Subject: a record turntable for our hi-fi range

We make amplifiers and loudspeakers and sell them through specialist dealers. Their customers now ask for a matching record turntable: manual, two speeds, with its own arm and a hinged clear cover. Many live in old houses where a footstep on the wooden floor makes the stylus jump. We expect to sell 300 a year.

It stands on a living-room shelf: at most 600 mm wide, 480 mm deep without plugs and 220 mm high with the cover shut, and no more than 22 kg. Floors bounce at 8 Hz and above; no more than a third of that should reach the record. Shelves are uneven, so each support needs 2 mm of adjustment either way, from above. It travels by parcel carrier.

It plays 300 mm records to IEC 60098 at 33 1/3 and 45 rpm, chosen by push button and trimmed by the owner, with wow and flutter under 0.1%. Owners fit half-inch cartridges of 5 to 9 g and 10 to 25 µm/mN, tracking at 10 to 25 mN. Arm and cartridge should resonate between 8 and 13 Hz. The stylus must lift at least 5 mm without a hand on the arm.

The cover opens to at least 55 degrees and stays wherever it is left. Expect 30 N on its front edge when open, and a careless 10 N sideways on the arm's head.

Power comes from our 12 V AC, 10 W adapter with a 5.5 x 2.1 mm plug. Amplifiers connect by phono or three-pole balanced leads, with an earth post.

Ex-works cost should stay under 1,500 euros, with at most 10,000 euros of tooling in all. We have woodworking, machining, sheet-metal, finishing and electronics shops, and regular suppliers of castings, mouldings, pressings, extrusions, glass, rubber, springs and plating.

## Design

**What the brief comes down to**

Three things must not disturb a stylus: the floor, the motor and the owner's hands. The loads are small but awkward: 30 N on the open cover, 10 N on the arm's head, and a carrier's handling. At 300 a year with 10,000 euros of tooling, pieces have to come from sheet, bar and plate.

**Keeping footsteps out of the groove**

1. *Platter and arm float together on one subchassis inside a fixed plinth.* A shock then moves both alike. The alternative is a rigid player on soft feet. At the same 3.2 Hz, 20 kg needs 8.2 N/mm in all, so 30 N on the cover would sink it nearly 4 mm and tilt it as well. With an inner suspension, cover and buttons belong to the part that stands still.

2. *Three compression springs carry it.* Each is 52 mm long free and 28 mm fitted. The 24 mm of sag gives √(9810/24)/2π = 3.2 Hz. At 8 Hz an undamped suspension passes 1/((8/3.2)² − 1) = 0.19. Foam rings damp the bounce. The springs stand at places that share the load equally, and small knobs on top set each by 2.5 mm either way. Travel ends at stops 3 mm up and down.

3. *Three M5 screws under the platter lock the subchassis for the carrier.* They draw it against the top plate; large washers and flanged bushes spread their pull over the board.

4. *Four feet, one near each corner.* Three would always stand firmly on an uneven shelf, but with a single rear foot a leaning hand tips the player with about 55 N on a rear corner. With two it takes 185 × 150/53 = 520 N: even with the cover open, the 185 N of weight acts some 150 mm in front of them, and the corner lies 53 mm behind. Each foot has an M8 rod and a knob on the top plate, with 2.5 mm either way. The price is that four can rock: the owner levels the player on three and winds the fourth down until it bears.

**Turning a heavy platter quietly**

5. *A belt from a motor on the plinth.* A direct drive would put its motor on the subchassis, and a 33 1/3 rpm motor is a special at this volume. A stock 24-pole synchronous motor turns at 250 rpm on 50 Hz. Electronics make 50 and 67.5 Hz, so a button changes speed and trimmers correct it; a stepped pulley would make the owner move the belt.

6. *Ratio 7.5.* The belt is 1.5 mm square and runs on the 300 mm rim, so the groove is (300 + 1.5)/7.5 − 1.5 = 38.7 mm across. The motor sits in the rear left corner. Straight to the left, its 50 mm body would reach 182 + 25 = 207 mm from the spindle, and the cheek is at 198.

7. *A 33 mm thick aluminium platter.* It weighs 6.3 kg and has an inertia of ½ × 6.3 × 0.15² = 0.07 kg m², to smooth the motor's ripple. A 2 kg platter of that diameter would have a third of it.

8. *A ball under the spindle.* The hardened 12 mm spindle turns in an oiled bronze well with 0.04 mm of play, and a 6 mm ball takes the platter's 62 N.

**An arm for many cartridges**

9. *A 9 inch arm.* A 12 inch arm tracks with less angular error, but its longer tube adds mass just where soft cartridges can't bear it. With 215 mm from pivot to spindle, 232.8 mm effective length and 23.7 degrees of offset, the error vanishes at radii of 66 and 121 mm: their sum is 2 × 232.8 × sin 23.7° = 187 mm. The aluminium tube is bored in steps, down to a 0.6 mm wall along its taper.

10. *Ball bearings both ways.* The yoke swings on two 688 bearings, preloaded by a wave washer so that the pivot has no play; the tube tilts on two 683s. A lead screw moves the brass counterweight, 0.5 mm a turn, for fine setting of the tracking force. A magnet draws the arm outward against skating.

11. *A cam lifts a curved bar under the tube.* It raises the tube by 1.5 degrees, or 232.8 × sin 1.5° = 6.1 mm at the stylus. Silicone fluid slows the descent.

**A plinth and cover without moulds**

12. *MDF, lacquered, under a veneered top.* A 22 mm top plate in aluminium would add about 8 kg and break the 22 kg limit.

13. *A cover cemented from laser-cut acrylic.* A mould for one this size would eat the tooling budget. The panels are 4 mm, the back 6 mm because it carries three hinges. Fibre washers under disc springs hold the cover: 6 × 0.3 × 650 N × 3.9 mm = 4.6 Nm, against about 3.3 Nm of weight near shut.

14. *Height.* The yoke's top is 171 mm above the shelf. With 3 mm of arm setting and 3 mm of float, about 10 mm is left under a cover 192.5 mm high.

**How the pieces are made**

- Plinth boards and subchassis: routed from sheet, with round-ended grooves.
- Platter: turned from a sawn billet, bore and belt rim in one chucking, so that the rim runs true. It needs no casting pattern.
- Spindle: turned with stock, hardened, ground.
- Well, bushes, knobs, pulley, pillar: turned from bar.
- Yoke, headshell, counterweight, hinge cases: milled; the yoke's pivot threads in a jig, so that they line up.
- Hinge leaves: sawn from an extrusion, then milled.
- Connector plates: laser cut.
- Springs: coiled to our sizes.
- Bought: motor, belt, ball bearings, thrust ball, cartridge, sockets, switches, magnets, disc springs, screws.

**Order of assembly**

1. Glue top, walls and cheeks; lacquer all but the veneered top.
2. Fit collars, bushes, transport washers, buttons, fascia, boards, connector plates and motor.
3. Build well and arm platform on to the subchassis; hang it on its springs.
4. Build the arm aside. Tighten its shaft nut while the compound on the upper bearing is wet, so that the ring sets under the washer's preload.
5. Mount and wire the arm while the plinth is open.
6. Close the bottom; fit rods and feet.
7. Fit pulley, headshell, platter and belt, then hinges and cover.
8. Level, balance, and trim both speeds.

**Check against the brief**

- Size: met with the cover shut, against 600 x 480 x 220 mm. 532 mm wide, 434 deep over buttons and earth post, 195 high with the feet fully extended. Fully open, the cover takes the depth to 494, which is 14 over. Whether the 480 holds for the open cover too is to be asked of the buyer; if so, the hinge line must come 15 mm forward and the cover be as much shorter.
- Mass: estimated at 18.9 kg, inside a budget of 20; to be weighed.
- Floor bounce: 0.19 at 8 Hz without damping; to be tested with the foam.
- Levelling: met, 2.5 mm either way against 2.
- Carriage: to be tested. Only its weight holds the platter in the well, so it must travel apart, in packing still to be designed.
- Speeds: right by ratio; the control circuit and its trimmers, not drawn here, are to be designed and tested. Wow and flutter: to be tested.
- Tracking force: met. The weight gives about 5.2 mN a mm over 10 mm each way, and a 9 g cartridge needs some 7 mm of that.
- Resonance: missed at the soft end. With an estimated 13.6 g of effective mass, a 9 g cartridge of 25 µm/mN gives 6.7 Hz; a 5 g one of 10 gives 11.7 Hz. The softest cartridges don't suit this arm. No one arm mass cures this: the soft 9 g cartridge allows 6.8 g at 8 Hz, the stiff 5 g one needs 10 g at 13 Hz. Question to the buyer, to be answered before release: may we limit owners to 15 µm/mN, which gives 8.6 Hz at 9 g? The counterweight, moved back 7 mm for such a cartridge, adds about 1.2 g and leaves 8.4 Hz; the arm's effective mass is to be measured.
- Stylus lift: 6.1 mm by the drawn sizes, against 5. Errors at the bar count 233/33 = 7 times at the stylus, so 0.15 mm there uses up the margin: the piston must be pressed into the bar to a gauge, and the lift measured.
- Cover angle: met, 65 degrees against 55. Holding: 4.6 against 3.3 Nm; to be tested, since it hangs on friction. Below a coefficient of 0.22 the cover sinks, and needs stronger disc springs.
- 30 N on the cover: to be tested. It puts about 225 N on each hinge screw in the rear wall.
- 10 N on the arm: to be tested. The stop pin takes 10 × 233/18 = 129 N, and each small tilt bearing about 115 N, which is close to its static rating. The maker's figure must be shown to cover it, or larger bearings fitted.
- Supply: about 4 W estimated of the 10 W; to be measured. Connections: met, with two phono and two three-pole sockets, an earth post and a 5.5 x 2.1 mm power socket.
- Cost: not costed, nor is the tooling, such as the die for the hinge leaves; both must be priced before release. Sheet, bar and stock parts, the cemented cover and the sawn platter serve it.
- Stability: by the sum, about 520 N on a rear corner tips the player; to be tested.

Trade-offs I accept: the keys bottom on their switches. The cue lever stands close beside the parked tube. The anti-skating pull is some 40% weaker at both ends of a side than in the middle. The signal wires have no screen at the cartridge, just below the arm and between the phono and balanced sockets. Hum therefore stays open: it is to be measured, and those stretches screened if it is heard.

design.py (build123d, millimetres) builds the pieces and their assembly, and ends with product, the parts list, where each made piece names the folder of its shop programs. Its other words: bodies: what moves as one, the first standing still; joins: how the copies of a body hold; joints: a tree, each at 0 in the pose drawn; after: joints that move first; holds_by: the pair that keeps a setting, or hand, or load; lifts_off: kept on by its weight, or free to be pulled out; lifted: off the floor for this move; stops: copies that meet at the end of a range; couples: gears, screws, belts and cables; followers: pushed along until they touch; springs: their two ends; cables: drawn only; order: each copy with the way it comes from, and how far; show: about six seconds of the product at work; limbs: a latch, tab or flap that bends as part of its piece; yearly: how many are made in a year; spec: the ratings, loads, sizes and flows of such a product. Part 1 of 3:

FILE: design.py
"""Belt-drive turntable with a sprung subchassis, a 9 inch arm and a hinged cover."""
from math import acos, asin, atan2, cos, degrees, hypot, radians, sin, tan

from build123d import *


def polar(r, angle, centre=(0, 0)):
    return centre[0] + r * cos(radians(angle)), centre[1] + r * sin(radians(angle))


PITCH = {2.5: 0.45, 3: 0.5, 4: 0.7, 5: 0.8, 6: 1, 8: 1.25}
CLEAR = {2.5: 2.9, 3: 3.4, 4: 4.5}
BREAK, RUNOUT = 0.5, 1.6  # edge break; pitches that a core hole runs past its thread
PRESS, PIN_FIT = 0.03, 0.02  # interference of turned seats and of dowel pins
RACE_PLAY, RACE_SLIP = 0.02, 0.01  # no fit squeezes the arm's bearings: outer rings are bonded, inner rings slip on

# Plinth
WIDTH, DEPTH, BASE_Z, TOP_Z = 532, 416, 20, 100
CHEEK_T, CHEEK_END_R, CHEEK_TOP_R, FASCIA_T, FASCIA_EDGE = 16, 12, 3, 6, 0.3
TOP_T, BOTTOM_T, FRONT_T = 22, 12, 18
INNER, HEIGHT, REAR_T = WIDTH - 2 * CHEEK_T, TOP_Z - BASE_Z, FRONT_T + FASCIA_T
FLOOR_Z, ROOF_Z, WALL_Y = BASE_Z + BOTTOM_T, TOP_Z - TOP_T, DEPTH / 2 - REAR_T
WALL_H = ROOF_Z - FLOOR_Z
WALL_Z = FLOOR_Z + WALL_H / 2
TONGUE, TONGUE_T, TONGUE_L, GROOVE_DEPTH, GLUE_GAP = 6, 9, 332, 6.5, 0.2
BOTTOM_SCREWS = [(x, y * (WALL_Y + FRONT_T / 2)) for y in (-1, 1) for x in (-180, 0, 180)]
FASCIA_SCREW_X, FASCIA_SCREW_Z, FASCIA_THREAD = (-225, -110, 110, 225), 41, 4.3

# Buttons and boards
KEYS_X, KEY_PITCH, KEY_Z, LED_RISE, KEY_D, LED_D = 204, 28, 60, 10, 11, 3
KEYS = [side * KEYS_X + k * KEY_PITCH / 2 for side in (-1, 1) for k in (-1, 1)]
LEDS = KEYS[1:]
KEY_FLANGE_D, KEY_FLANGE_T, KEY_STEM_D, KEY_ROOM, SWITCH_H, SWITCH_TRAVEL = 13, 1.5, 6, 1.5, 5, 0.25
KEY_GAP = 0.5  # between stem and switch, to take up the wall's tolerance
KEY_TRAVEL = KEY_GAP + SWITCH_TRAVEL
KEY_SPRING_D, KEY_SPRING_WIRE, KEY_SPRING_COILS, KEY_SPRING_FITTED, KEY_SPRING_FREE = 8, 0.5, 4, 6, 10
LED_SPACER, LED_H, LED_ROOM_D, LED_ROOM = 24, 5.3, 4.5, 2.5
BOARD_T, SPACER_H, BOARD_HOLE = 1.6, 6, 3.2
KEY_BOARD, KEY_BOARD_RISE, KEY_BOARD_HOLES = (62, 26), 3, [(-25, 0), (25, 0)]
KEY_BOARD_Y = -WALL_Y + SPACER_H
CONTROL_BOARD, CONTROL_AT = (110, 66), (-100, 147)
POWER_PLUG, MOTOR_PLUG, KEY_PLUGS, KEY_PLUG = (36, 24), (45, -10), [(18, -27), (-18, -27)], (0, -2)
CONTROL_HOLES = [(x, y) for x in (-50, 50) for y in (-28, 28)]

# Rear plates; x runs as seen from behind
PLATE, PLATE_T, PLATE_X, PLATE_SCREWS, WINDOW = (152, 42), 3, 100, (-69, 69), (120, 30)
RCA_X, EARTH_X, XLR_X, JACK_X, TRIMMER_X = (-50, -32), -13, (14, 44), 45, (-25, -5)
SOCKET_HOLE, TRIMMER_RISE, TAG_T = 8.2, 6.5, 0.4
RCA_HOLE, INSULATOR_T = 10.2, 1  # shoulder washers keep the phono sockets' shells off the plate
XLR_HOLE, XLR_SCREWS = 24, [(-9.5, 12), (9.5, -12)]  # D-size panel cut-out

# Levelling feet
FEET = [(x, y) for y in (-155, 155) for x in (-205, 205)]
KNOB_D, KNOB_H, FLUTES, FLUTE_R, FLUTE_DEPTH, COLLAR_D, COLLAR_H = 30, 11, 10, 5, 1, 38, 3.5
ADJUST, HUB_D, HUB_H, COLLAR_SPIGOT, KNOB_THREAD = 2.5, 16, 10, 20, 12
FOOT_D, FOOT_T, PAD_T, FOOT_BUSH_D, FOOT_FLANGE_T = 36, 6, 2, 14, 3
FOOT_H = BASE_Z - FOOT_FLANGE_T - ADJUST - PAD_T
FOOT_HUB_D, FOOT_FLOOR, GRUB_Z = 17, 2, 3.5
ROD_L, ROD_THREADS, ROD_END_D, ROD_END_L, ROD_GROOVE_D, ROD_GROOVE_W = 100, (23, 14), 6.4, 11, 4.6, 4
ROD_GROOVE_Z = FOOT_H - GRUB_Z - FOOT_FLOOR

# Platter, bearing and drive
SPINDLE, PLATTER_D, PLATTER_H, PLATTER_Z, LABEL_D, LABEL_DEPTH = (-52, -40), 300, 33, 104, 100, 1.5
PIN_D, PIN_H = 7.15, 20  # for the 7.24 hole of an IEC 60098 record
SEAT_D, SEAT_H = 10, 32
JOURNAL_D, JOURNAL_PLAY, BALL_D = 12, 0.04, 6
WELL_D, WELL_TOP, WELL_FLANGE_D, WELL_FLANGE_T, WELL_PCD = 20, 26, 48, 4, 37
CAP_THREAD, CAP_PITCH, CAP_THREAD_L, CAP_RELIEF, CAP_H, CAP_T, BALL_PROUD = 14, 1, 8.5, 2, 7, 4, 2.5
SEAL, SEAL_NECK_D, SEAL_SEAT_D = (12, 1.5), 12.5, 14.9  # O-ring, squeezed by a fifth
MOTOR, PULLEY_D, PULLEY_T, BELT_Z, BELT = (-184, 86), 41, 5, 109.5, 1.5
PULLEY_HOLES, PULLEY_HOLE_D = [(10, 31, 18), (5, 19, 36)], 3.3
RATIO = 250 / (100 / 3)  # a 24-pole motor at 50 Hz to 33 1/3 rpm
GROOVE_D, GROOVE_W = round((PLATTER_D + BELT) / RATIO - BELT, 1), 2
PULLEY_HUB_D, PULLEY_HUB_H = 12, 6.5
MOTOR_SHAFT, MOTOR_HOLE, MOTOR_SCREWS, MOTOR_FLANGE_T = 4, 14, [(-32, 0), (32, 0)], 1.5
GROMMET_LIP, SLEEVE_D, SLEEVE_L, MOTOR_WASHER = 2, 5, 5, (11, 3.7, 0.8)  # the sleeves limit the grommets' squeeze
BELT_HEADING = degrees(atan2(SPINDLE[1] - MOTOR[1], SPINDLE[0] - MOTOR[0]))
MOTOR_FRAME = Pos(*MOTOR) * Rot(0, 0, BELT_HEADING)  # the screws lie in line with the belt's pull

# Suspension
THUMBS = [polar(172, a, SPINDLE) for a in (180, -44)]
THUMBS += [polar(210, 52, SPINDLE)]  # where it gives the three springs equal loads
THUMB_D, THUMB_H, THUMB_GAP, THUMB_BANDS, BAND_W = 14, 11.5, 3, (3.8, 7.6), 0.9
NECK_D, NECK_H, THUMB_THREAD = 11, 7.5, 10.5
BUSH_D, BUSH_H, BUSH_FLANGE_D, BUSH_FLANGE_T = 9, 12, 12, 2
BUSH_SINK = NECK_H - THUMB_GAP + ADJUST + BUSH_FLANGE_T
FLOAT, CHASSIS_T, CHASSIS_RIM, DAMPER_D, DAMPER_T = 3, 22, 22, 16, 6
CHASSIS_TOP = ROOF_Z - FLOAT
SPRING_D, SPRING_WIRE, SPRING_COILS, SPRING_FITTED, SPRING_FREE = 28, 1.8, 5, 28, 52  # 3.2 Hz; 0.8 N/mm each sideways centres the subchassis
SPRING_SEAT_T, SPRING_SEAT_Z, SPRING_ROOM_D = 5, FLOOR_Z + FLOAT, SPRING_D + 6
SPRING_Z = SPRING_SEAT_Z + SPRING_SEAT_T
CAP_Z = FLOOR_Z + FLOAT + CAP_T
LOCKS = [polar(125, a, SPINDLE) for a in (180, -44, 45)]  # transport screws, under the platter
LOCK_WASHER, LOCK_FLANGE = (24, 8.4, 2), (22, 3)  # ISO 7093 washer and the bush's flange spread the screw's pull over the MDF
LOCK_ROOM_D, LOCK_SINK, LOCK_GAP = LOCK_WASHER[0] + GLUE_GAP, 10, FLOAT + 1
LOCK_FLOOR = LOCK_SINK + LOCK_WASHER[2]

# Arm mounting; the platform lies along the line from spindle to pivot
MOUNT_DISTANCE, MOUNT_ANGLE = 215, 32.5
PIVOT = polar(MOUNT_DISTANCE, MOUNT_ANGLE, SPINDLE)
MOUNT = Pos(*PIVOT) * Rot(0, 0, MOUNT_ANGLE)
PLATFORM, PLATFORM_SHIFT, PLATFORM_R, PLATFORM_GAP, PLATFORM_T = (138, 114), 14, 6, 1.5, 8
POSTS = [(x, y) for x in (-35, 35) for y in (-49, 49)]
POST_D, POST_H, WIRE_HOLE = 12, TOP_Z - PLATFORM_T - CHASSIS_TOP, 18
STRIP_X, STRIP_T, STRIP_SCREWS, STRIP_TAGS = 17, 1.6, [(0, -20), (0, 20)], (-13, -6.5, 6.5, 13, 0)  # the middle tag is earth
BASE, BASE_T, BASE_COLLAR_D, BASE_H = (76, 48), 4, 40, 10
BASE_SCREWS = [(x, side * y) for x, y in ((-27, 11), (30, 6)) for side in (-1, 1)]  # a key passes the bracket all along the slide
PILLAR_D, PILLAR_H, PILLAR_Z, PILLAR_BAND, BRACKET_T = 26, 32, 98.5, 4, 6
BASE_SLIDE, ARM_ADJUST, PILLAR_FLAT, HEIGHT_SCREW_Z = 4, 3, 1, 6.5
EARTH_AT, EARTH_THREAD = (0, -(PILLAR_D + BASE_COLLAR_D) / 4), 6.5  # the earth tag's screw, under the base's collar
TAG_ROOM, TAG_ROOM_AT, TAG_ROOM_R = (24, 20), (3, -11), 5  # the tag slides with the base in this notch of the platform
BRACKET_Z = TOP_Z + BASE_H + ARM_ADJUST
DECK_Z = BRACKET_Z + BRACKET_T
SWING_BEARING, TILT_BEARING, PILLAR_LIP = (8, 16, 5), (3, 7, 3), 1  # 688 and 683
WAVE_D, WAVE_BORE, WAVE_T, WAVE_FITTED, WAVE_FREE = 15.5, 13, 0.15, 1, 1.6  # a wave washer preloads the swing bearings
SHAFT_BORE, SHAFT_THREAD, SHAFT_PITCH, SHAFT_NUT_L, SHAFT_RELIEF = 3, 6, 0.5, 5, 0.9

# Arm; y runs from the headshell back to the weight
EFFECTIVE, OFFSET = 232.8, 23.7  # nulls at 66 and 121, for the groove band of IEC 60098
PARKED, CUED, SKEW = 3, 1.5, 1.5
SHELL_W, SHELL_TOP, SHELL_T, SHELL_HALF, SHELL_CHAMFER, SHELL_SLIT = 18, 7, 2, 7, 3.5, 0.8
CARTRIDGE_H, STYLUS_AHEAD, CARTRIDGE_SCREWS, RECORD_T = 18, 10, (-6.35, 6.35), 2  # IEC 60098 half-inch mount and record
ARM_Z = PLATTER_Z + PLATTER_H + RECORD_T + CARTRIDGE_H + SHELL_T - SHELL_TOP  # the tube plays level
YOKE_W, YOKE_T, YOKE_DROP, YOKE_RISE, YOKE_EAVE, YOKE_RIDGE, YOKE_LEG, YOKE_SILL = 42, 14, 20, 19, 7, 12, 6, 5.5
YOKE_GAP = ARM_Z - YOKE_DROP - PILLAR_Z - PILLAR_H
BARREL_D, BARREL_BACK, TUBE_START, TUBE_END, TUBE_D, TUBE_TIP_D = 25, 14, 13, 180, 21.5, 12.5
TAPER = (TUBE_D - TUBE_TIP_D) / (TUBE_END - TUBE_START)
BARREL_BORE, BARREL_SPIGOT, RACE_X, PIVOT_THREAD, KEY_FLATS, KEY_DEPTH = 12, 9, 11.5, 5, 2.5, 2.5
PIVOT_NECK = 1.5  # clears the outer ring
TUBE_WALL, TUBE_SEAT, TUBE_PRESS, TUBE_THROAT, SHELL_BORE, SHELL_L = 0.6, 19, 0.05, 11, 12, 10
TUBE_BORES = [(d, int(TUBE_START + (TUBE_D - 2 * TUBE_WALL - d) / TAPER)) for d in (18.5, 17.5, 16.5, 15.5, 14.5, 13.5)]
CLAMP_AT, CLAMP_EAR = (-8.5, -TUBE_END - 3), 6
RAIL_W, RAIL_T, RAIL_DROP, RAIL_Y, RAIL_NOSE = 14, 4, 3, (5, 68), 14
RAIL_SCREWS, WEIGHT_SLIDE = [(-3.8, 9.5), (3.8, 9.5)], (-10, 10)
WEIGHT, WEIGHT_Y, WEIGHT_CHANNEL = (58, 20, 13), 34, 1.5
LUG_W, LUG_Y, LEAD_DROP, LEAD_THREAD, LEAD_SLEEVE = 8, (58.1, 62), 8, 7, (4, 3.1, 4)  # the sleeve turns in the lug
CARTRIDGE = Rot(0, 0, -SKEW) * Pos(0, -EFFECTIVE) * Rot(0, 0, -OFFSET) * Pos(0, STYLUS_AHEAD)
CARTRIDGE_PINS = [(x, 15, z) for x in (-2, 2) for z in (-3, -6.5)]
SWING, STOP_D = 47, 5
STOP_AT = tuple((Rot(0, 0, -SWING) * Pos(18, -(YOKE_T + STOP_D) / 2)).position)[:2]

# Rest, lift and bias
REST_Y, REST_T, REST_FOOT = -70, 12, (6, 23)
REST_POST, FINGER_T, BARB = 3.5, 1.6, 1
REST_SCREWS = [(x, REST_Y) for x in (10.5, 18.5)]
LIFT_BOX, LIFT_H, LIFT_SCREWS = ((4, 22), (-45, -24)), 17, [(8.5, -28), (8.5, -41)]
BAR_R, BAR_W, BAR_T, PISTON_ANGLE, GUIDE_ANGLE = 35, 4, 4, 297, 284
PISTON, GUIDE = polar(BAR_R, PISTON_ANGLE), polar(BAR_R, GUIDE_ANGLE)
PISTON_D, PISTON_L, PISTON_GROOVES, GUIDE_D, GUIDE_L, GUIDE_HEAD, GUIDE_ROOM = 5, 15, (3, 6), 3, 21, (6, 3), 12
CAM_D, CAM_RISE, CAM_LIFT, CAM_DWELL, CAM_FLAT, LEVER_D, LEVER_Y = 6, 5, 1.6, 0.2, 6, 3, -40
CAM_TOP = CAM_D / 2 - CAM_DWELL
LIFT_SPRING_D, LIFT_SPRING_WIRE, LIFT_SPRING_COILS, LIFT_SPRING_FITTED, LIFT_SPRING_FREE = 5.2, 0.4, 5, 7, 11.5
BIAS_AT, BIAS_D, BIAS_H, BIAS_GAP, BIAS_RELIEF, YOKE_MAGNET_DROP, MAGNET = polar(26, -14), 12, 4.5, 2, 1.3, 12.5, (8, 2)
BIAS_STEM, CLIP_GROOVE, CLIP_D, CLIP_T = BRACKET_T + 2 * BIAS_GAP, 3.2, 7, 0.6  # DIN 6799

# Cover; its sizes count from the hinge pin
HINGE_X, HINGE_Y, HINGE_Z, OPEN, FULL_OPEN = (-218, 0, 218), 205, 106.5, 42.5, 65
COVER_L, COVER_H, COVER_T, COVER_LEAN, COVER_BACK, COVER_RIM = 410, 87, 4, 3, 6, 1
COVER_WALL = COVER_H - COVER_T
BACK_T, BACK_RISE, BUFFER, BUFFER_Y = 6, 2.5, (4, 2), 390  # the back carries the hinges and clears their key
KNUCKLE_D, KNUCKLE_W, CASE_W, LEAF_W, LEAF_T, LEAF_Z, LEAF_R = 10, 16, 30, 44, 7, (6, 30), 4
LEAF_LIP, LEAF_SCREWS, LEAF_THREAD, BACKING_T, FRICTION_T, HINGE_HOLE = 3, [(-13, 20), (13, 20)], 4.8, 2, 1, 5.2
CASE_T, CASE_DROP, CASE_SLOT, CASE_SCREWS = 6, 52, 32, [(-8, -42), (8, -42)]
HINGE_HANDS, DISC_STACK = (1, 1, -1), 4.25  # the side of each screw's head; its disc springs, pressed from 5 to 650 N


def tube_radius(along):
    return (TUBE_D - TAPER * (along - TUBE_START)) / 2


def tube_height(along, side):
    """The top (1) or underside (-1) of the cued tube."""
    return ARM_Z + along * tan(radians(CUED)) + side * tube_radius(along)


BAR_TOP = tube_height(BAR_R - BAR_W / 2, -1)


def facing(at, way):
    """A place whose z axis points the given way."""
    return Plane(at, z_dir=way).location


def spots(frame, points):
    return [tuple((frame * Pos(*p)).position)[:2] for p in points]


def rod(d, z0, z1, mode=Mode.ADD):
    with Locations((0, 0, (z0 + z1) / 2)):
        Cylinder(d / 2, abs(z1 - z0), mode=mode)


def bore(d, z0, z1):
    rod(d, z0, z1, Mode.SUBTRACT)


def cone(d0, d1, z0, z1, mode=Mode.ADD):
    with Locations((0, 0, (z0 + z1) / 2)):
        Cone(d0 / 2, d1 / 2, z1 - z0, mode=mode)


def block(x, y, z, mode=Mode.ADD):
    with Locations((sum(x) / 2, sum(y) / 2, sum(z) / 2)):
        Box(abs(x[1] - x[0]), abs(y[1] - y[0]), abs(z[1] - z[0]), mode=mode)


def holes(d, points, z0, z1):
    with Locations(*points):
        bore(d, z0, z1)


def tapped(m, depth, *places):
    """Blind threads that run down from their places."""
    with Locations(*places):
        bore(m, 0, -depth)
        bore(m - PITCH[m], 0, -depth - RUNOUT * PITCH[m])


def grub_hole(m, z, reach):
    """A radial thread for a set screw, on the side of +y."""
    with Locations(facing((0, 0, z), (0, 1, 0))):
        bore(m, 0, reach)


def rims(piece, *circles):
    """The round edges of the given (diameter, z)."""
    return [e for e in piece.edges().filter_by(GeomType.CIRCLE) if any(hypot(2 * e.radius - d, e.arc_center.Z - z) < 1e-3 for d, z in circles)]


def ring(outer, inner, height):
    with BuildPart() as p:
        rod(outer, 0, height)
        bore(inner, 0, height)
    return p.part


# ---- Plinth

def make_top_plate():
    with BuildPart() as p:
        with BuildSketch() as plan:
            with Locations((0, FASCIA_T / 2)):
                Rectangle(INNER, DEPTH - FASCIA_T)
            Rectangle(INNER + 2 * TONGUE, TONGUE_L)
            fillet([v for v in plan.vertices() if abs(v.X) == INNER / 2 and abs(v.Y) == TONGUE_L / 2], 5)
            with Locations(MOUNT * Pos(PLATFORM_SHIFT, 0)):
                RectangleRounded(*(s + 2 * PLATFORM_GAP for s in PLATFORM), PLATFORM_R + PLATFORM_GAP, mode=Mode.SUBTRACT)
        extrude(amount=TOP_T)
        for side in (-1, 1):
            block((side * INNER / 2, side * WIDTH), (-DEPTH, DEPTH), (TONGUE_T, TOP_T), Mode.SUBTRACT)
        holes(WELL_FLANGE_D + 6, [SPINDLE], 0, TOP_T)
        holes(MOTOR_HOLE, [MOTOR], 0, TOP_T)
        holes(COLLAR_SPIGOT, FEET, 0, TOP_T)
        holes(BUSH_D, THUMBS + LOCKS, 0, TOP_T)
        holes(LOCK_ROOM_D, LOCKS, TOP_T - LOCK_FLOOR, TOP_T)
        holes(BUSH_FLANGE_D + 0.5, THUMBS, TOP_T - BUSH_SINK, TOP_T)
        holes(2.5, spots(MOTOR_FRAME, MOTOR_SCREWS), 0, 17)
        holes(2, spots(Pos(*CONTROL_AT), CONTROL_HOLES), 0, 16)
    return p.part


def make_cheek():
    """Lies on its inner face, with y up."""
    with BuildPart() as p:
        block((-DEPTH / 2, DEPTH / 2), (0, HEIGHT), (0, CHEEK_T))
        fillet(p.edges().filter_by(Axis.Y).group_by(Axis.Z)[-1], CHEEK_END_R)
        fillet([e for e in p.faces().sort_by(Axis.Y)[-1].edges() if e.center().Z > 0], CHEEK_TOP_R)
        with BuildSketch():
            with Locations((0, ROOF_Z - BASE_Z + TONGUE_T / 2)):
                SlotCenterToCenter(TONGUE_L + 10, TONGUE_T + GLUE_GAP)
            with Locations(*[(side * (WALL_Y + TONGUE_T / 2), WALL_Z - BASE_Z) for side in (-1, 1)]):
                SlotCenterToCenter(WALL_H, TONGUE_T + GLUE_GAP, rotation=90)
        extrude(amount=GROOVE_DEPTH, mode=Mode.SUBTRACT)
    return p.part


def wall_blank(thickness):
    """A wall as seen from outside, on its inner face, with a tongue at each end and pilots for the bottom."""
    block((-INNER / 2, INNER / 2), (-WALL_H / 2, WALL_H / 2), (0, thickness))
    block((-INNER / 2 - TONGUE, INNER / 2 + TONGUE), (-WALL_H / 2, WALL_H / 2), (0, TONGUE_T))
    holes(2.8, [facing((x, -WALL_H / 2, y - WALL_Y), (0, 1, 0)) for x, y in BOTTOM_SCREWS if y > 0], 0, 25)


def make_front_wall():
    keys = [(x, KEY_Z - WALL_Z) for x in KEYS]
    with BuildPart() as p:
        wall_blank(FRONT_T)
        holes(KEY_STEM_D + 1, keys, 0, FRONT_T)
        holes(KEY_FLANGE_D + 1, keys, FRONT_T - KEY_FLANGE_T - KEY_ROOM, FRONT_T)
        holes(KEY_SPRING_D + 1, keys, FRONT_T - KEY_FLANGE_T - KEY_SPRING_FITTED, FRONT_T)
        holes(5, [(x, KEY_Z + LED_RISE - WALL_Z) for x in LEDS], 0, FRONT_T)
        holes(2, [(side * KEYS_X + x, KEY_Z + KEY_BOARD_RISE - WALL_Z + y) for side in (-1, 1) for x, y in KEY_BOARD_HOLES], 0, FRONT_T)
        holes(CLEAR[3], [(x, FASCIA_SCREW_Z - WALL_Z) for x in FASCIA_SCREW_X], 0, FRONT_T)
    return p.part

def make_rear_wall():
    with BuildPart() as p:
        wall_blank(REAR_T)
        with BuildSketch():
            with Locations((-PLATE_X, 0), (PLATE_X, 0)):
                RectangleRounded(*WINDOW, 5)
        extrude(amount=REAR_T, mode=Mode.SUBTRACT)
        holes(2, [(side * PLATE_X + x, 0) for side in (-1, 1) for x in PLATE_SCREWS], REAR_T - 15, REAR_T)
        holes(2.8, [(h + x, HINGE_Z + z - WALL_Z) for h in HINGE_X for x, z in CASE_SCREWS], REAR_T - 20, REAR_T)
    return p.part

def make_bottom_panel():
    with BuildPart() as p:
        block((GLUE_GAP - INNER / 2, INNER / 2 - GLUE_GAP), (FASCIA_T + GLUE_GAP - DEPTH / 2, DEPTH / 2), (0, BOTTOM_T))
        holes(FOOT_BUSH_D, FEET, 0, BOTTOM_T)
        with Locations(*[facing((x, y, 0), (0, 0, -1)) for x, y in BOTTOM_SCREWS]):
            CounterSinkHole(CLEAR[4] / 2, 4, BOTTOM_T, 90)
    return p.part


def make_fascia():
    with BuildPart() as p:
        block((GLUE_GAP - INNER / 2, INNER / 2 - GLUE_GAP), (0, HEIGHT), (0, FASCIA_T))
        chamfer(p.edges().group_by(Axis.Z)[-1], FASCIA_EDGE)
        holes(KEY_D, [(x, KEY_Z - BASE_Z) for x in KEYS], 0, FASCIA_T)
        with Locations(*[(x, KEY_Z + LED_RISE - BASE_Z) for x in LEDS]):
            bore(LED_D + 0.1, 0, FASCIA_T)
            bore(LED_ROOM_D, 0, LED_ROOM)
        tapped(3, FASCIA_THREAD, *[facing((x, FASCIA_SCREW_Z - BASE_Z, 0), (0, 0, -1)) for x in FASCIA_SCREW_X])
    return p.part


def plate_blank():
    with BuildPart() as p:
        with BuildSketch():
            RectangleRounded(*PLATE, 3)
        extrude(amount=PLATE_T)
        holes(CLEAR[3], [(x, 0) for x in PLATE_SCREWS], 0, PLATE_T)
    return p.part


def make_signal_plate():
    with BuildPart() as p:
        add(plate_blank())
        holes(RCA_HOLE, [(x, 0) for x in RCA_X], 0, PLATE_T)
        holes(CLEAR[4], [(EARTH_X, 0)], 0, PLATE_T)
        with Locations(*[(x, 0) for x in XLR_X]):
            bore(XLR_HOLE, 0, PLATE_T)
            holes(3, XLR_SCREWS, 0, PLATE_T)
    return p.part


def make_power_plate():
    with BuildPart() as p:
        add(plate_blank())
        holes(SOCKET_HOLE, [(JACK_X, 0)], 0, PLATE_T)
        holes(5, [(x, TRIMMER_RISE) for x in TRIMMER_X], 0, PLATE_T)
    return p.part


def make_button():
    """Its flange bears on the back of the fascia at z = 0."""
    d, top = KEY_D - 0.2, FASCIA_T + 2.5
    with BuildPart() as p:
        with BuildSketch(Plane.XZ):
            with BuildLine():
                Polyline((0, top), (0, 0), (d / 2, 0), (d / 2, top - 1.5))
                RadiusArc((d / 2, top - 1.5), (0, top), -((d / 2) ** 2 + 1.5 ** 2) / 3)
            make_face()
        revolve(axis=Axis.Z)
        rod(KEY_FLANGE_D, -KEY_FLANGE_T, 0)
        rod(KEY_STEM_D, SWITCH_H + KEY_GAP - FRONT_T - SPACER_H, 0)
    return p.part


def make_button_spring():
    return ring(KEY_SPRING_D, KEY_SPRING_D - 2 * KEY_SPRING_WIRE, KEY_SPRING_FITTED)


def make_board(size, mounting):
    with BuildPart() as p:
        with BuildSketch():
            Rectangle(*size)
        extrude(amount=BOARD_T)
        holes(BOARD_HOLE, mounting, 0, BOARD_T)
    return p.part


def make_key_board():
    return make_board(KEY_BOARD, KEY_BOARD_HOLES)


def make_control_board():
    return make_board(CONTROL_BOARD, CONTROL_HOLES)


# ---- Feet and suspension

def make_level_knob():
    top = HUB_H + KNOB_H
    with BuildPart() as p:
        rod(HUB_D - 0.2, 0, HUB_H)
        rod(KNOB_D, HUB_H, top)
        chamfer(rims(p, (KNOB_D, top)), 0.6)
        with PolarLocations(KNOB_D / 2 + FLUTE_R - FLUTE_DEPTH, FLUTES, 180 / FLUTES):
            bore(2 * FLUTE_R, HUB_H, top)
        tapped(8, KNOB_THREAD, Rot(180, 0, 0))
        grub_hole(3, GRUB_Z, HUB_D)
    return p.part


def make_collar():
    with BuildPart() as p:
        rod(COLLAR_D, 0, COLLAR_H)
        fillet(rims(p, (COLLAR_D, COLLAR_H)), 2.5)
        rod(COLLAR_SPIGOT - 0.1, -10, 0)
        bore(KNOB_D + 1, COLLAR_H - ADJUST, COLLAR_H)
        bore(HUB_D, -10, COLLAR_H)
    return p.part


def make_foot_bush():
    with BuildPart() as p:
        rod(24, -FOOT_FLANGE_T, 0)
        rod(FOOT_BUSH_D + 0.08, 0, BOTTOM_T)
        chamfer(rims(p, (FOOT_BUSH_D + 0.08, BOTTOM_T)), BREAK)
        bore(8, -FOOT_FLANGE_T, BOTTOM_T)
    return p.part


def make_foot_rod():
    """Its greased end turns in the foot, whose screw stands in the groove."""
    with BuildPart() as p:
        rod(ROD_END_D, 0, ROD_END_L)
        cone(ROD_END_D, 8, ROD_END_L, ROD_END_L + 0.8)
        rod(8, ROD_END_L + 0.8, ROD_L)
        chamfer(rims(p, (ROD_END_D, 0), (8, ROD_L)), 0.7)
        bore(8, ROD_GROOVE_Z - ROD_GROOVE_W / 2, ROD_GROOVE_Z + ROD_GROOVE_W / 2)
        rod(ROD_GROOVE_D, 1, ROD_END_L)
    return p.part


def make_foot():
    with BuildPart() as p:
        rod(FOOT_D, 0, FOOT_T)
        rod(FOOT_HUB_D, FOOT_T, FOOT_H)
        chamfer(rims(p, (FOOT_D, FOOT_T), (FOOT_HUB_D, FOOT_H)), BREAK)
        bore(ROD_END_D + 0.15, FOOT_FLOOR, FOOT_H)
        grub_hole(3, FOOT_H - GRUB_Z, FOOT_HUB_D)
    return p.part


def make_thumb_knob():
    top = NECK_H + THUMB_H
    with BuildPart() as p:
        rod(THUMB_D, NECK_H, top)
        chamfer(rims(p, (THUMB_D, top)), 0.8)
        for z in THUMB_BANDS:
            bore(THUMB_D, NECK_H + z - BAND_W / 2, NECK_H + z + BAND_W / 2)
        rod(THUMB_D - 1, NECK_H, top - 1)
        rod(NECK_D, 0, NECK_H)
        tapped(5, THUMB_THREAD, Rot(180, 0, 0))
        grub_hole(3, GRUB_Z, NECK_D)
    return p.part


def flanged_bush(flange_d, flange_t):
    with BuildPart() as p:
        rod(flange_d, 0, flange_t)
        rod(BUSH_D + 0.08, BUSH_FLANGE_T - BUSH_H, 0)
        chamfer(rims(p, (BUSH_D + 0.08, BUSH_FLANGE_T - BUSH_H)), BREAK)
        bore(5, BUSH_FLANGE_T - BUSH_H, flange_t)
    return p.part


def make_hanger_bush():
    return flanged_bush(BUSH_FLANGE_D, BUSH_FLANGE_T)


def make_transport_bush():
    return flanged_bush(*LOCK_FLANGE)


def make_spring_seat():
    spigot, top = SPRING_D - 2 * SPRING_WIRE - 0.4, SPRING_SEAT_T + 4
    with BuildPart() as p:
        rod(SPRING_D + 0.6, 0, SPRING_SEAT_T)
        rod(spigot, SPRING_SEAT_T, top)
        chamfer(rims(p, (spigot, top)), 1)
        bore(5, 0, top)
        grub_hole(3, SPRING_SEAT_T / 2, SPRING_D)
    return p.part


def make_spring():
    return ring(SPRING_D, SPRING_D - 2 * SPRING_WIRE, SPRING_FITTED)


def make_damper():
    return ring(DAMPER_D, 4.6, DAMPER_T)


WELL_SCREWS = [polar(WELL_PCD / 2, a) for a in (60, 180, 300)]
SPRING_POCKET = SPRING_Z + SPRING_FITTED - CHASSIS_TOP + CHASSIS_T


def make_subchassis():
    posts = spots(MOUNT, POSTS)
    with BuildPart() as p:
        with BuildSketch():
            Polygon(*THUMBS[:2], *posts[2:], THUMBS[2], align=None)
            offset(amount=CHASSIS_RIM)
        extrude(amount=CHASSIS_T)
        with Locations(*THUMBS):
            bore(DAMPER_D, 0, CHASSIS_T)
            bore(SPRING_D + 0.6, 0, SPRING_POCKET)
            bore(SPRING_ROOM_D, 0, SPRING_POCKET - 3)
        holes(WELL_D + 0.2, [SPINDLE], 0, CHASSIS_T)
        holes(CLEAR[4], posts + spots(Pos(*SPINDLE), WELL_SCREWS), 0, CHASSIS_T)
        holes(BUSH_D, LOCKS, 0, CHASSIS_T)
        holes(2, spots(MOUNT * Pos(STRIP_X, 0), STRIP_SCREWS), 0, 15)
        holes(WIRE_HOLE, [PIVOT], 0, CHASSIS_T)
    return p.part


def make_post():
    return ring(POST_D, CLEAR[4], POST_H)


def make_arm_platform():
    with BuildPart() as p:
        with BuildSketch():
            with Locations((PLATFORM_SHIFT, 0)):
                RectangleRounded(*PLATFORM, PLATFORM_R)
            SlotCenterToCenter(2 * BASE_SLIDE, PILLAR_D + 1, mode=Mode.SUBTRACT)
            with Locations(TAG_ROOM_AT):
                RectangleRounded(*TAG_ROOM, TAG_ROOM_R, mode=Mode.SUBTRACT)
        extrude(amount=PLATFORM_T)
        holes(3, BASE_SCREWS, 0, PLATFORM_T)
        with Locations(*[(x, y, PLATFORM_T) for x, y in POSTS]):
            CounterSinkHole(CLEAR[4] / 2, 4.5, PLATFORM_T, 90)
    return p.part


# ---- Bearing and drive

def make_bearing_well():
    """Its flange lies on the subchassis at z = 0."""
    foot = CAP_Z - CHASSIS_TOP
    with BuildPart() as p:
        rod(WELL_D, foot, WELL_TOP)
        rod(WELL_FLANGE_D, 0, WELL_FLANGE_T)
        chamfer(rims(p, (WELL_D, foot), (WELL_D, WELL_TOP)), BREAK)
        bore(JOURNAL_D, foot, WELL_TOP)
        chamfer(rims(p, (JOURNAL_D, WELL_TOP)), 0.3)
        bore(CAP_THREAD, foot, foot + CAP_THREAD_L)
        bore(CAP_THREAD - CAP_PITCH, foot, foot + CAP_THREAD_L + RUNOUT * CAP_PITCH)
        bore(SEAL_SEAT_D, foot, foot + CAP_RELIEF)
        chamfer(rims(p, (SEAL_SEAT_D, foot)), 0.3)
        with Locations(*[(x, y, WELL_FLANGE_T) for x, y in WELL_SCREWS]):
            CounterSinkHole(CLEAR[4] / 2, 4.5, WELL_FLANGE_T, 90)
    return p.part


BALL_SEAT_D = BALL_D + 0.1
BALL_APEX = CAP_H + BALL_PROUD - BALL_D / 2 - BALL_D / 2 / sin(radians(59))
BALL_SEAT_Z = BALL_APEX + BALL_SEAT_D / 2 / tan(radians(59))


def make_well_cap():
    """The O-ring on its neck keeps the oil in; the ball stands still in a 118 degree cone."""
    with BuildPart() as p:
        rod(WELL_D, -CAP_T, 0)
        rod(SEAL_NECK_D, 0, CAP_RELIEF)
        rod(CAP_THREAD, CAP_RELIEF, CAP_H)
        chamfer(rims(p, (CAP_THREAD, CAP_H)), 0.7)
        bore(BALL_SEAT_D, BALL_SEAT_Z, CAP_H)
        cone(0, BALL_SEAT_D, BALL_APEX, BALL_SEAT_Z, Mode.SUBTRACT)
    return p.part


JOURNAL_L = PLATTER_Z - CAP_Z - CAP_H - BALL_PROUD


def make_spindle():
    """The platter sits on the shoulder at z = 0."""
    journal, top = JOURNAL_D - JOURNAL_PLAY, SEAT_H + PIN_H
    with BuildPart() as p:
        rod(journal, -JOURNAL_L, 0)
        rod(SEAT_D + PRESS, 0, SEAT_H)
        rod(PIN_D, SEAT_H, top - 5)
        cone(PIN_D, PIN_D - 2, top - 5, top)
        chamfer(rims(p, (journal, -JOURNAL_L)), 0.8)
        chamfer(rims(p, (SEAT_D + PRESS, SEAT_H)), 0.4)
        fillet(rims(p, (PIN_D - 2, top)), 2)
    return p.part


def make_platter():
    with BuildPart() as p:
        rod(PLATTER_D, 0, PLATTER_H)
        bore(LABEL_D, PLATTER_H - LABEL_DEPTH, PLATTER_H)
        chamfer(rims(p, (PLATTER_D, 0), (PLATTER_D, PLATTER_H), (LABEL_D, PLATTER_H)), 1)
        bore(SEAT_D, 0, PLATTER_H)
    return p.part


def make_pulley():
    """The belt runs at z = 0."""
    foot = -PULLEY_T / 2 - PULLEY_HUB_H
    with BuildPart() as p:
        rod(PULLEY_D, -PULLEY_T / 2, PULLEY_T / 2)
        chamfer(rims(p, (PULLEY_D, PULLEY_T / 2)), 0.3)
        bore(PULLEY_D, -GROOVE_W / 2, GROOVE_W / 2)
        rod(GROOVE_D, -GROOVE_W / 2, GROOVE_W / 2)
        rod(PULLEY_HUB_D, foot, 0)
        bore(MOTOR_SHAFT, foot, PULLEY_T)
        for count, circle, start in PULLEY_HOLES:
            with PolarLocations(circle / 2, count, start):
                bore(PULLEY_HOLE_D, -PULLEY_T / 2, PULLEY_T / 2)
        grub_hole(3, foot + GRUB_Z, PULLEY_HUB_D)
    return p.part


# ---- Arm

def make_arm_base():
    """Slides toward the spindle, to set the overhang of any cartridge."""
    with BuildPart() as p:
        with BuildSketch():
            RectangleRounded(*BASE, 16)
            with Locations(*BASE_SCREWS):
                SlotOverall(2 * BASE_SLIDE + 3, CLEAR[3], mode=Mode.SUBTRACT)
        extrude(amount=BASE_T)
        rod(BASE_COLLAR_D, 0, BASE_H)
        bore(PILLAR_D, 0, BASE_H)
        grub_hole(4, HEIGHT_SCREW_Z, BASE_COLLAR_D)
        tapped(3, EARTH_THREAD, facing((*EARTH_AT, 0), (0, 0, -1)))
    return p.part


def make_pillar():
    """The height screw bears on its flat, whose ends limit the setting."""
    middle, reach = TOP_Z + HEIGHT_SCREW_Z - PILLAR_Z, ARM_ADJUST + 2
    with BuildPart() as p:
        rod(PILLAR_D - 0.04, 0, PILLAR_H)
        chamfer(rims(p, (PILLAR_D - 0.04, PILLAR_H)), 1.5)
        bore(PILLAR_D, PILLAR_H - PILLAR_BAND - BAND_W, PILLAR_H - PILLAR_BAND)
        rod(PILLAR_D - 1, 0, PILLAR_H - PILLAR_BAND)
        bore(SWING_BEARING[1] + RACE_PLAY, PILLAR_LIP, PILLAR_H)
        chamfer(rims(p, (SWING_BEARING[1] + RACE_PLAY, PILLAR_H)), 0.3)
        bore(SWING_BEARING[1] - 2, 0, PILLAR_H)
        block((-PILLAR_D, PILLAR_D), (PILLAR_D / 2 - PILLAR_FLAT, PILLAR_D), (middle - reach, middle + reach), Mode.SUBTRACT)
    return p.part


SPACER_L = PILLAR_H - PILLAR_LIP - 2 * SWING_BEARING[2]


def make_pillar_spacer():
    """Carries the wave washer, which presses the outer rings apart and so takes the play out of both bearings."""
    return ring(SWING_BEARING[1] - 0.1, SWING_BEARING[1] - 3, SPACER_L - WAVE_FITTED)


def make_shaft_spacer():
    """Takes the nut's force from one inner ring to the other, past the balls."""
    return ring(10, SWING_BEARING[0] + 0.1, SPACER_L)


def make_arm_shaft():
    """Hollow for the wires; its collar lies on the upper bearing at z = 0."""
    seat = PILLAR_LIP - PILLAR_H + 0.3
    with BuildPart() as p:
        rod(8 + PRESS, 0, YOKE_GAP + YOKE_SILL)
        rod(10, 0, YOKE_GAP)
        rod(SWING_BEARING[0] - RACE_SLIP, seat, 0)
        rod(SHAFT_THREAD - 0.8, seat - SHAFT_RELIEF, seat)
        rod(SHAFT_THREAD, seat - SHAFT_NUT_L, seat - SHAFT_RELIEF)
        chamfer(rims(p, (8 + PRESS, YOKE_GAP + YOKE_SILL), (SWING_BEARING[0] - RACE_SLIP, seat), (SHAFT_THREAD, seat - SHAFT_NUT_L)), 0.4)
        bore(SHAFT_BORE, seat - SHAFT_NUT_L, YOKE_GAP + YOKE_SILL)
    return p.part


YOKE_MAGNET = facing((YOKE_W / 2 - MAGNET[1], 0, -YOKE_MAGNET_DROP), (1, 0, 0))


def make_yoke():
    w, leg = YOKE_W / 2, YOKE_W / 2 - YOKE_LEG
    with BuildPart() as p:
        with BuildSketch(Plane.XZ) as frame:
            Polygon((-w, -YOKE_DROP), (w, -YOKE_DROP), (w, YOKE_EAVE), (YOKE_RIDGE / 2, YOKE_RISE), (-YOKE_RIDGE / 2, YOKE_RISE), (-w, YOKE_EAVE), align=None)
            sill = YOKE_SILL - YOKE_DROP
            Polygon((-leg, sill), (leg, sill), (leg, YOKE_EAVE - 1), (4, YOKE_RISE - 4), (-4, YOKE_RISE - 4), (-leg, YOKE_EAVE - 1), align=None, mode=Mode.SUBTRACT)
            fillet([v for v in frame.vertices() if v.Y > -YOKE_DROP], 3.5)
        extrude(amount=YOKE_T / 2, both=True)
        bore(8, -YOKE_DROP, 0)
        holes(MAGNET[0] + 0.1, [YOKE_MAGNET], 0, MAGNET[1])
        holes(PIVOT_THREAD, [Rot(0, 90, 0)], -w, w)
    return p.part

def make_pivot_screw():
    """Its shoulder bears on the inner ring at z = 0."""
    top = YOKE_W / 2 - RACE_X
    with BuildPart() as p:
        rod(PIVOT_THREAD, PIVOT_NECK, top)
        rod(4, 0, PIVOT_NECK)
        rod(TILT_BEARING[0] - RACE_SLIP, -TILT_BEARING[2], 0)
        chamfer(rims(p, (TILT_BEARING[0] - RACE_SLIP, -TILT_BEARING[2])), 0.3)
        bore(KEY_FLATS, top - KEY_DEPTH - 1, top)
        with BuildSketch(Plane.XY.offset(top)):
            RegularPolygon(KEY_FLATS / 2 + 0.02, 6, major_radius=False)
        extrude(amount=-KEY_DEPTH, mode=Mode.SUBTRACT)
    return p.part

def make_barrel():
    """The arm's hub; z runs forward from the pivots, y up."""
    r, spigot = BARREL_D / 2, TUBE_SEAT + TUBE_PRESS
    with BuildPart() as p:
        with BuildSketch(Plane.XZ):
            with BuildLine():
                side = Polyline((TUBE_D / 2, TUBE_START), (0, TUBE_START), (0, -BARREL_BACK), (r, -BARREL_BACK), (r, YOKE_T / 2))
                TangentArc(side @ 1, side @ 0, tangent=(0, 1))
            make_face()
        revolve(axis=Axis.Z)
        rod(spigot, TUBE_START, TUBE_START + BARREL_SPIGOT)
        chamfer(rims(p, (spigot, TUBE_START + BARREL_SPIGOT)), BREAK)
        bore(BARREL_BORE, -1, TUBE_START + BARREL_SPIGOT)
        block((-r, r), (-r, -RAIL_DROP), (-BARREL_BACK, -RAIL_Y[0]), Mode.SUBTRACT)
        holes(TILT_BEARING[1] + RACE_PLAY, [Rot(0, 90, 0)], -r, r)
        holes(SHAFT_BORE, [Rot(90, 0, 0)], 0, r)
        tapped(2.5, 7, *[facing((x, -RAIL_DROP, -y), (0, -1, 0)) for x, y in RAIL_SCREWS])
    return p.part


def make_barrel_spacer():
    return ring(TILT_BEARING[1] - 0.1, TILT_BEARING[1] - 2, 2 * (RACE_X - TILT_BEARING[2]))


def make_arm_tube():
    """z runs forward from the pivots. Both seats stay bare, and carry the earth from the barrel to the headshell."""
    with BuildPart() as p:
        cone(TUBE_D, TUBE_TIP_D, TUBE_START, TUBE_END)
        rod(SHELL_BORE - 0.02, TUBE_END, TUBE_END + SHELL_L)
        bore(TUBE_THROAT, TUBE_START, TUBE_END + SHELL_L)
        bore(TUBE_SEAT, TUBE_START, TUBE_START + BARREL_SPIGOT + 1)
        for d, end in TUBE_BORES:
            bore(d, TUBE_START, end)
            cone(d, 0, end, end + 0.3 * d, Mode.SUBTRACT)
    return p.part


def make_headshell():
    """Shares the arm's origin."""
    neck, back, front = -TUBE_END - SHELL_L, -TUBE_END, SHELL_W / 2
    nose = spots(CARTRIDGE, [(-front, 8), (-front, -3.5), (-4, -7), (4, -7), (front, -3.5), (front, 20)])
    with BuildPart() as p:
        with BuildSketch(Plane.XY.offset(SHELL_TOP)) as plan:
            Polygon((-SHELL_HALF, back), (-SHELL_HALF, neck - 16), *nose, (SHELL_HALF, neck - 2), (SHELL_HALF, back), align=None)
            fillet([v for v in plan.vertices() if v.Y < back], 4)
        extrude(amount=-SHELL_T)
        block((-SHELL_HALF, SHELL_HALF), (neck, back), (-SHELL_HALF, SHELL_TOP))
        chamfer(p.edges().filter_by(Axis.Y).group_by(Axis.Z)[0].sort_by(Axis.X)[-1], SHELL_CHAMFER)
        block((CLAMP_AT[0] - CLAMP_EAR / 2, 0), (back - CLAMP_EAR, back), (-SHELL_HALF, SHELL_TOP))
        with Locations(facing((0, neck - 1, 0), (0, -1, 0))):
            bore(SHELL_BORE, -SHELL_L - 1, 0)
            cone(SHELL_BORE, 0, 0, 0.3 * SHELL_BORE, Mode.SUBTRACT)
        block((-SHELL_W, 0), (neck, back), (-SHELL_SLIT / 2, SHELL_SLIT / 2), Mode.SUBTRACT)
        holes(CLEAR[2.5], [CLAMP_AT], 0, SHELL_TOP)
        holes(2.5, [CLAMP_AT], -SHELL_HALF, 0)
        holes(CLEAR[2.5], spots(CARTRIDGE, [(x, 0) for x in CARTRIDGE_SCREWS]), 0, SHELL_TOP)
    return p.part


LEAD = facing((0, 0, -LEAD_DROP), (0, 1, 0))


def make_rail():
    """The lug under its tail holds the weight's lead screw."""
    w, (front, back) = RAIL_W / 2, RAIL_Y
    with BuildPart() as p:
        with BuildSketch():
            Polygon((-w, front), (w, front), (w, back - RAIL_NOSE), (2, back), (-2, back), (-w, back - RAIL_NOSE), align=None)
            with Locations((0, WEIGHT_Y + sum(WEIGHT_SLIDE) / 2)):
                SlotOverall(WEIGHT_SLIDE[1] - WEIGHT_SLIDE[0] + 3, CLEAR[3], rotation=90, mode=Mode.SUBTRACT)
        extrude(amount=RAIL_T)
        block((-LUG_W / 2, LUG_W / 2), LUG_Y, (-LEAD_DROP - LUG_W / 2, 0))
        holes(LEAD_SLEEVE[0] + 0.1, [LEAD], *LUG_Y)
        holes(CLEAR[2.5], RAIL_SCREWS, 0, RAIL_T)
    return p.part


def make_counterweight():
    """Hangs under the rail, which lies in its channel at z = 0."""
    w, length, h = WEIGHT
    with BuildPart() as p:
        block((-w / 2, w / 2), (-length / 2, length / 2), (WEIGHT_CHANNEL - h, WEIGHT_CHANNEL))
        fillet(p.edges().filter_by(Axis.Z), 2)
        block((-RAIL_W / 2 - 0.1, RAIL_W / 2 + 0.1), (-length, length), (0, h), Mode.SUBTRACT)
        tapped(3, 7, (0, 0))
        holes(3, [LEAD], 0, length / 2)
        holes(CLEAR[3], [LEAD], -length / 2, length / 2 - LEAD_THREAD)
    return p.part


def make_bracket():
    with BuildPart() as p:
        with BuildSketch() as plan:
            Polygon((0, 10), *REST_SCREWS, BIAS_AT, align=None)
            offset(amount=8)
            Circle(BASE_COLLAR_D / 2)
            fillet([v for v in plan.vertices() if abs(hypot(v.X, v.Y) - BASE_COLLAR_D / 2) < 1e-3], 8)
        extrude(amount=BRACKET_T)
        bore(PILLAR_D, 0, BRACKET_T)
        holes(5, [BIAS_AT], 0, BRACKET_T)
        holes(STOP_D - PIN_FIT, [STOP_AT], 0, BRACKET_T)
        holes(CLEAR[3], REST_SCREWS + LIFT_SCREWS, 0, BRACKET_T)
        grub_hole(3, BRACKET_T / 2, BASE_COLLAR_D)
    return p.part


REST_BACK = tube_radius(-REST_Y - REST_T / 2)
REST_FLOOR, REST_ROOF = (tube_height(-REST_Y - REST_T / 2, side) - DECK_Z for side in (-1, 1))


def make_arm_rest():
    """The cued tube snaps in under the barb of a springy finger, with about 1.5 N at the headshell."""
    (x0, x1), post, top = REST_FOOT, REST_BACK + REST_POST, REST_ROOF + FINGER_T
    finger = [(-8, top), (-8, REST_ROOF + 0.6), (-4.8, REST_ROOF - BARB), (-4.4, REST_ROOF - BARB), (-2.1, REST_ROOF)]
    with BuildPart() as p:
        with BuildSketch(Plane.XZ) as side:
            Polygon((x0, 0), (x1, 0), (x1, 18), (post, 23), (post, top), *finger, (REST_BACK, REST_ROOF),
                    (REST_BACK, REST_FLOOR), (-5, REST_FLOOR), (-8, REST_FLOOR - 1), (-8, REST_FLOOR - 3), (x0, 14), align=None)
            fillet([v for v in side.vertices() if v.X > 0 and v.Y > 0], 2.2)
        extrude(amount=REST_T / 2, both=True)
        tapped(3, 8, *[facing((x, 0, 0), (0, 0, -1)) for x, _ in REST_SCREWS])
    return p.part


def make_lift_body():
    (x0, x1), (y0, y1) = LIFT_BOX
    slot = LEVER_D + 0.2
    with BuildPart() as p:
        block(*LIFT_BOX, (0, LIFT_H))
        fillet(p.edges().filter_by(Axis.Z), 2)
        holes(CAM_D, [facing((PISTON[0], 0, CAM_RISE), (0, 1, 0))], y0, y1)
        holes(PISTON_D + 0.1, [PISTON], CAM_RISE, LIFT_H)
        holes(GUIDE_D + 0.1, [GUIDE], 0, LIFT_H)
        holes(GUIDE_HEAD[0] + 0.1, [GUIDE], 0, GUIDE_ROOM)
        with BuildSketch(Plane.XY.offset(CAM_RISE - LEVER_D / 2)):  # floor and end of the slot stop the lever
            SlotCenterPoint((x1, LEVER_Y), (PISTON[0] + 0.1, LEVER_Y), slot)
        extrude(amount=LIFT_H, mode=Mode.SUBTRACT)
        tapped(3, 8, *[facing((x, y, 0), (0, 0, -1)) for x, y in LIFT_SCREWS])
    return p.part


def make_cue_cam():
    """z runs forward from the lever. The piston rests past centre on the shallow flat, and sinks on to the deep one."""
    y0, y1 = LIFT_BOX[1]
    flat = [LEVER_Y - PISTON[1] + side * CAM_FLAT / 2 for side in (-1, 1)]
    with BuildPart() as p:
        rod(CAM_D - 0.05, LEVER_Y - y1, LEVER_Y - y0)
        block((-CAM_D, CAM_D), (CAM_TOP, CAM_D), flat, Mode.SUBTRACT)
        block((-CAM_D, CAM_LIFT - CAM_TOP), (-CAM_D, CAM_D), flat, Mode.SUBTRACT)
        holes(LEVER_D - PIN_FIT, [Rot(90, 0, 0)], -CAM_D, CAM_D)
    return p.part


def make_piston():
    """Its grooves hold silicone fluid of 500,000 cSt; sheared in the bore, it lets the spring lower the arm in about 2 s."""
    with BuildPart() as p:
        rod(PISTON_D, 0, PISTON_L)
        chamfer(rims(p, (PISTON_D, 0), (PISTON_D, PISTON_L)), 0.2)
        for z in PISTON_GROOVES:
            bore(PISTON_D, z - BAND_W / 2, z + BAND_W / 2)
        rod(PISTON_D - 1, 0, PISTON_L)
    return p.part


def make_lift_spring():
    return ring(LIFT_SPRING_D, LIFT_SPRING_D - 2 * LIFT_SPRING_WIRE, LIFT_SPRING_FITTED)


def make_lift_bar():
    """An arc about the pillar; the tube lies on z = 0."""
    end = 270 - SWING - 3
    with BuildPart() as p:
        with BuildSketch():
            with BuildLine():
                path = CenterArc((0, 0), BAR_R, end, PISTON_ANGLE - end)
            SlotArc(path, BAR_W)
            with BuildLine():
                head = Line(GUIDE, PISTON)
            SlotArc(head, PISTON_D + 3)
        extrude(amount=-BAR_T)
        holes(PISTON_D - PIN_FIT, [PISTON], -BAR_T, 0)
        holes(GUIDE_D + 0.1, [GUIDE], -BAR_T, 0)
    return p.part


def make_bias_dial():
    """Screws its magnet nearer to the one in the yoke, which it draws outward over the whole record."""
    with BuildPart() as p:
        rod(BIAS_D, 0, BIAS_H)
        rod(5, -BIAS_STEM, -BIAS_RELIEF)
        rod(3.8, -BIAS_RELIEF, 0)
        chamfer(rims(p, (5, -BIAS_STEM)), 0.5)
        rod(CLIP_GROOVE, -BIAS_STEM - 2, -BIAS_STEM)
        rod(4, -BIAS_STEM - 2, -BIAS_STEM - CLIP_T - 0.1)
        bore(MAGNET[0] + 0.1, BIAS_H - MAGNET[1], BIAS_H)
    return p.part


# ---- Cover

SLANT = COVER_WALL * tan(radians(COVER_LEAN))


def make_cover_side():
    with BuildPart() as p:
        with BuildSketch():
            Trapezoid(COVER_L, COVER_WALL, 90 - COVER_LEAN, align=(Align.CENTER, Align.MIN))
        extrude(amount=COVER_T)
    return p.part


def make_cover_top():
    with BuildPart() as p:
        Box(INNER, COVER_L - 2 * SLANT, COVER_T, align=(Align.CENTER, Align.CENTER, Align.MIN))
    return p.part


def make_cover_front():
    with BuildPart() as p:
        Box(INNER - 2 * COVER_T, COVER_WALL - GLUE_GAP, COVER_T, align=(Align.CENTER, Align.MIN, Align.MIN))
    return p.part


def make_cover_back():
    """y counts from the hinge pin."""
    with BuildPart() as p:
        block((COVER_T - INNER / 2, INNER / 2 - COVER_T), (BACK_RISE, COVER_WALL - GLUE_GAP - COVER_RIM), (0, BACK_T))
        with BuildSketch():
            with Locations(*[(x, 0) for x in HINGE_X]):
                RectangleRounded(LEAF_W + 6, 2 * (LEAF_Z[0] + LEAF_LIP), 3)
        extrude(amount=BACK_T, mode=Mode.SUBTRACT)
        holes(CLEAR[4], [(h + x, z) for h in HINGE_X for x, z in LEAF_SCREWS], 0, BACK_T)
    return p.part


def case_section():
    """Knuckle, the slope on which the leaf stops, and the plate on the plinth's back."""
    r, inner, tilt = KNUCKLE_D / 2, DEPTH / 2 - HINGE_Y, 90 - FULL_OPEN + COVER_LEAN
    stop = polar(LEAF_Z[0], tilt)
    heel = polar((inner + CASE_T - stop[0]) / sin(radians(tilt)), tilt - 90, stop)
    with BuildSketch() as s:
        Circle(r)
        Polygon((0, -r), (inner, -r), (inner, -CASE_DROP), (inner + CASE_T, -CASE_DROP), heel, stop, polar(r, tilt + degrees(acos(r / LEAF_Z[0]))), (0, 0), align=None)
    return s.sketch
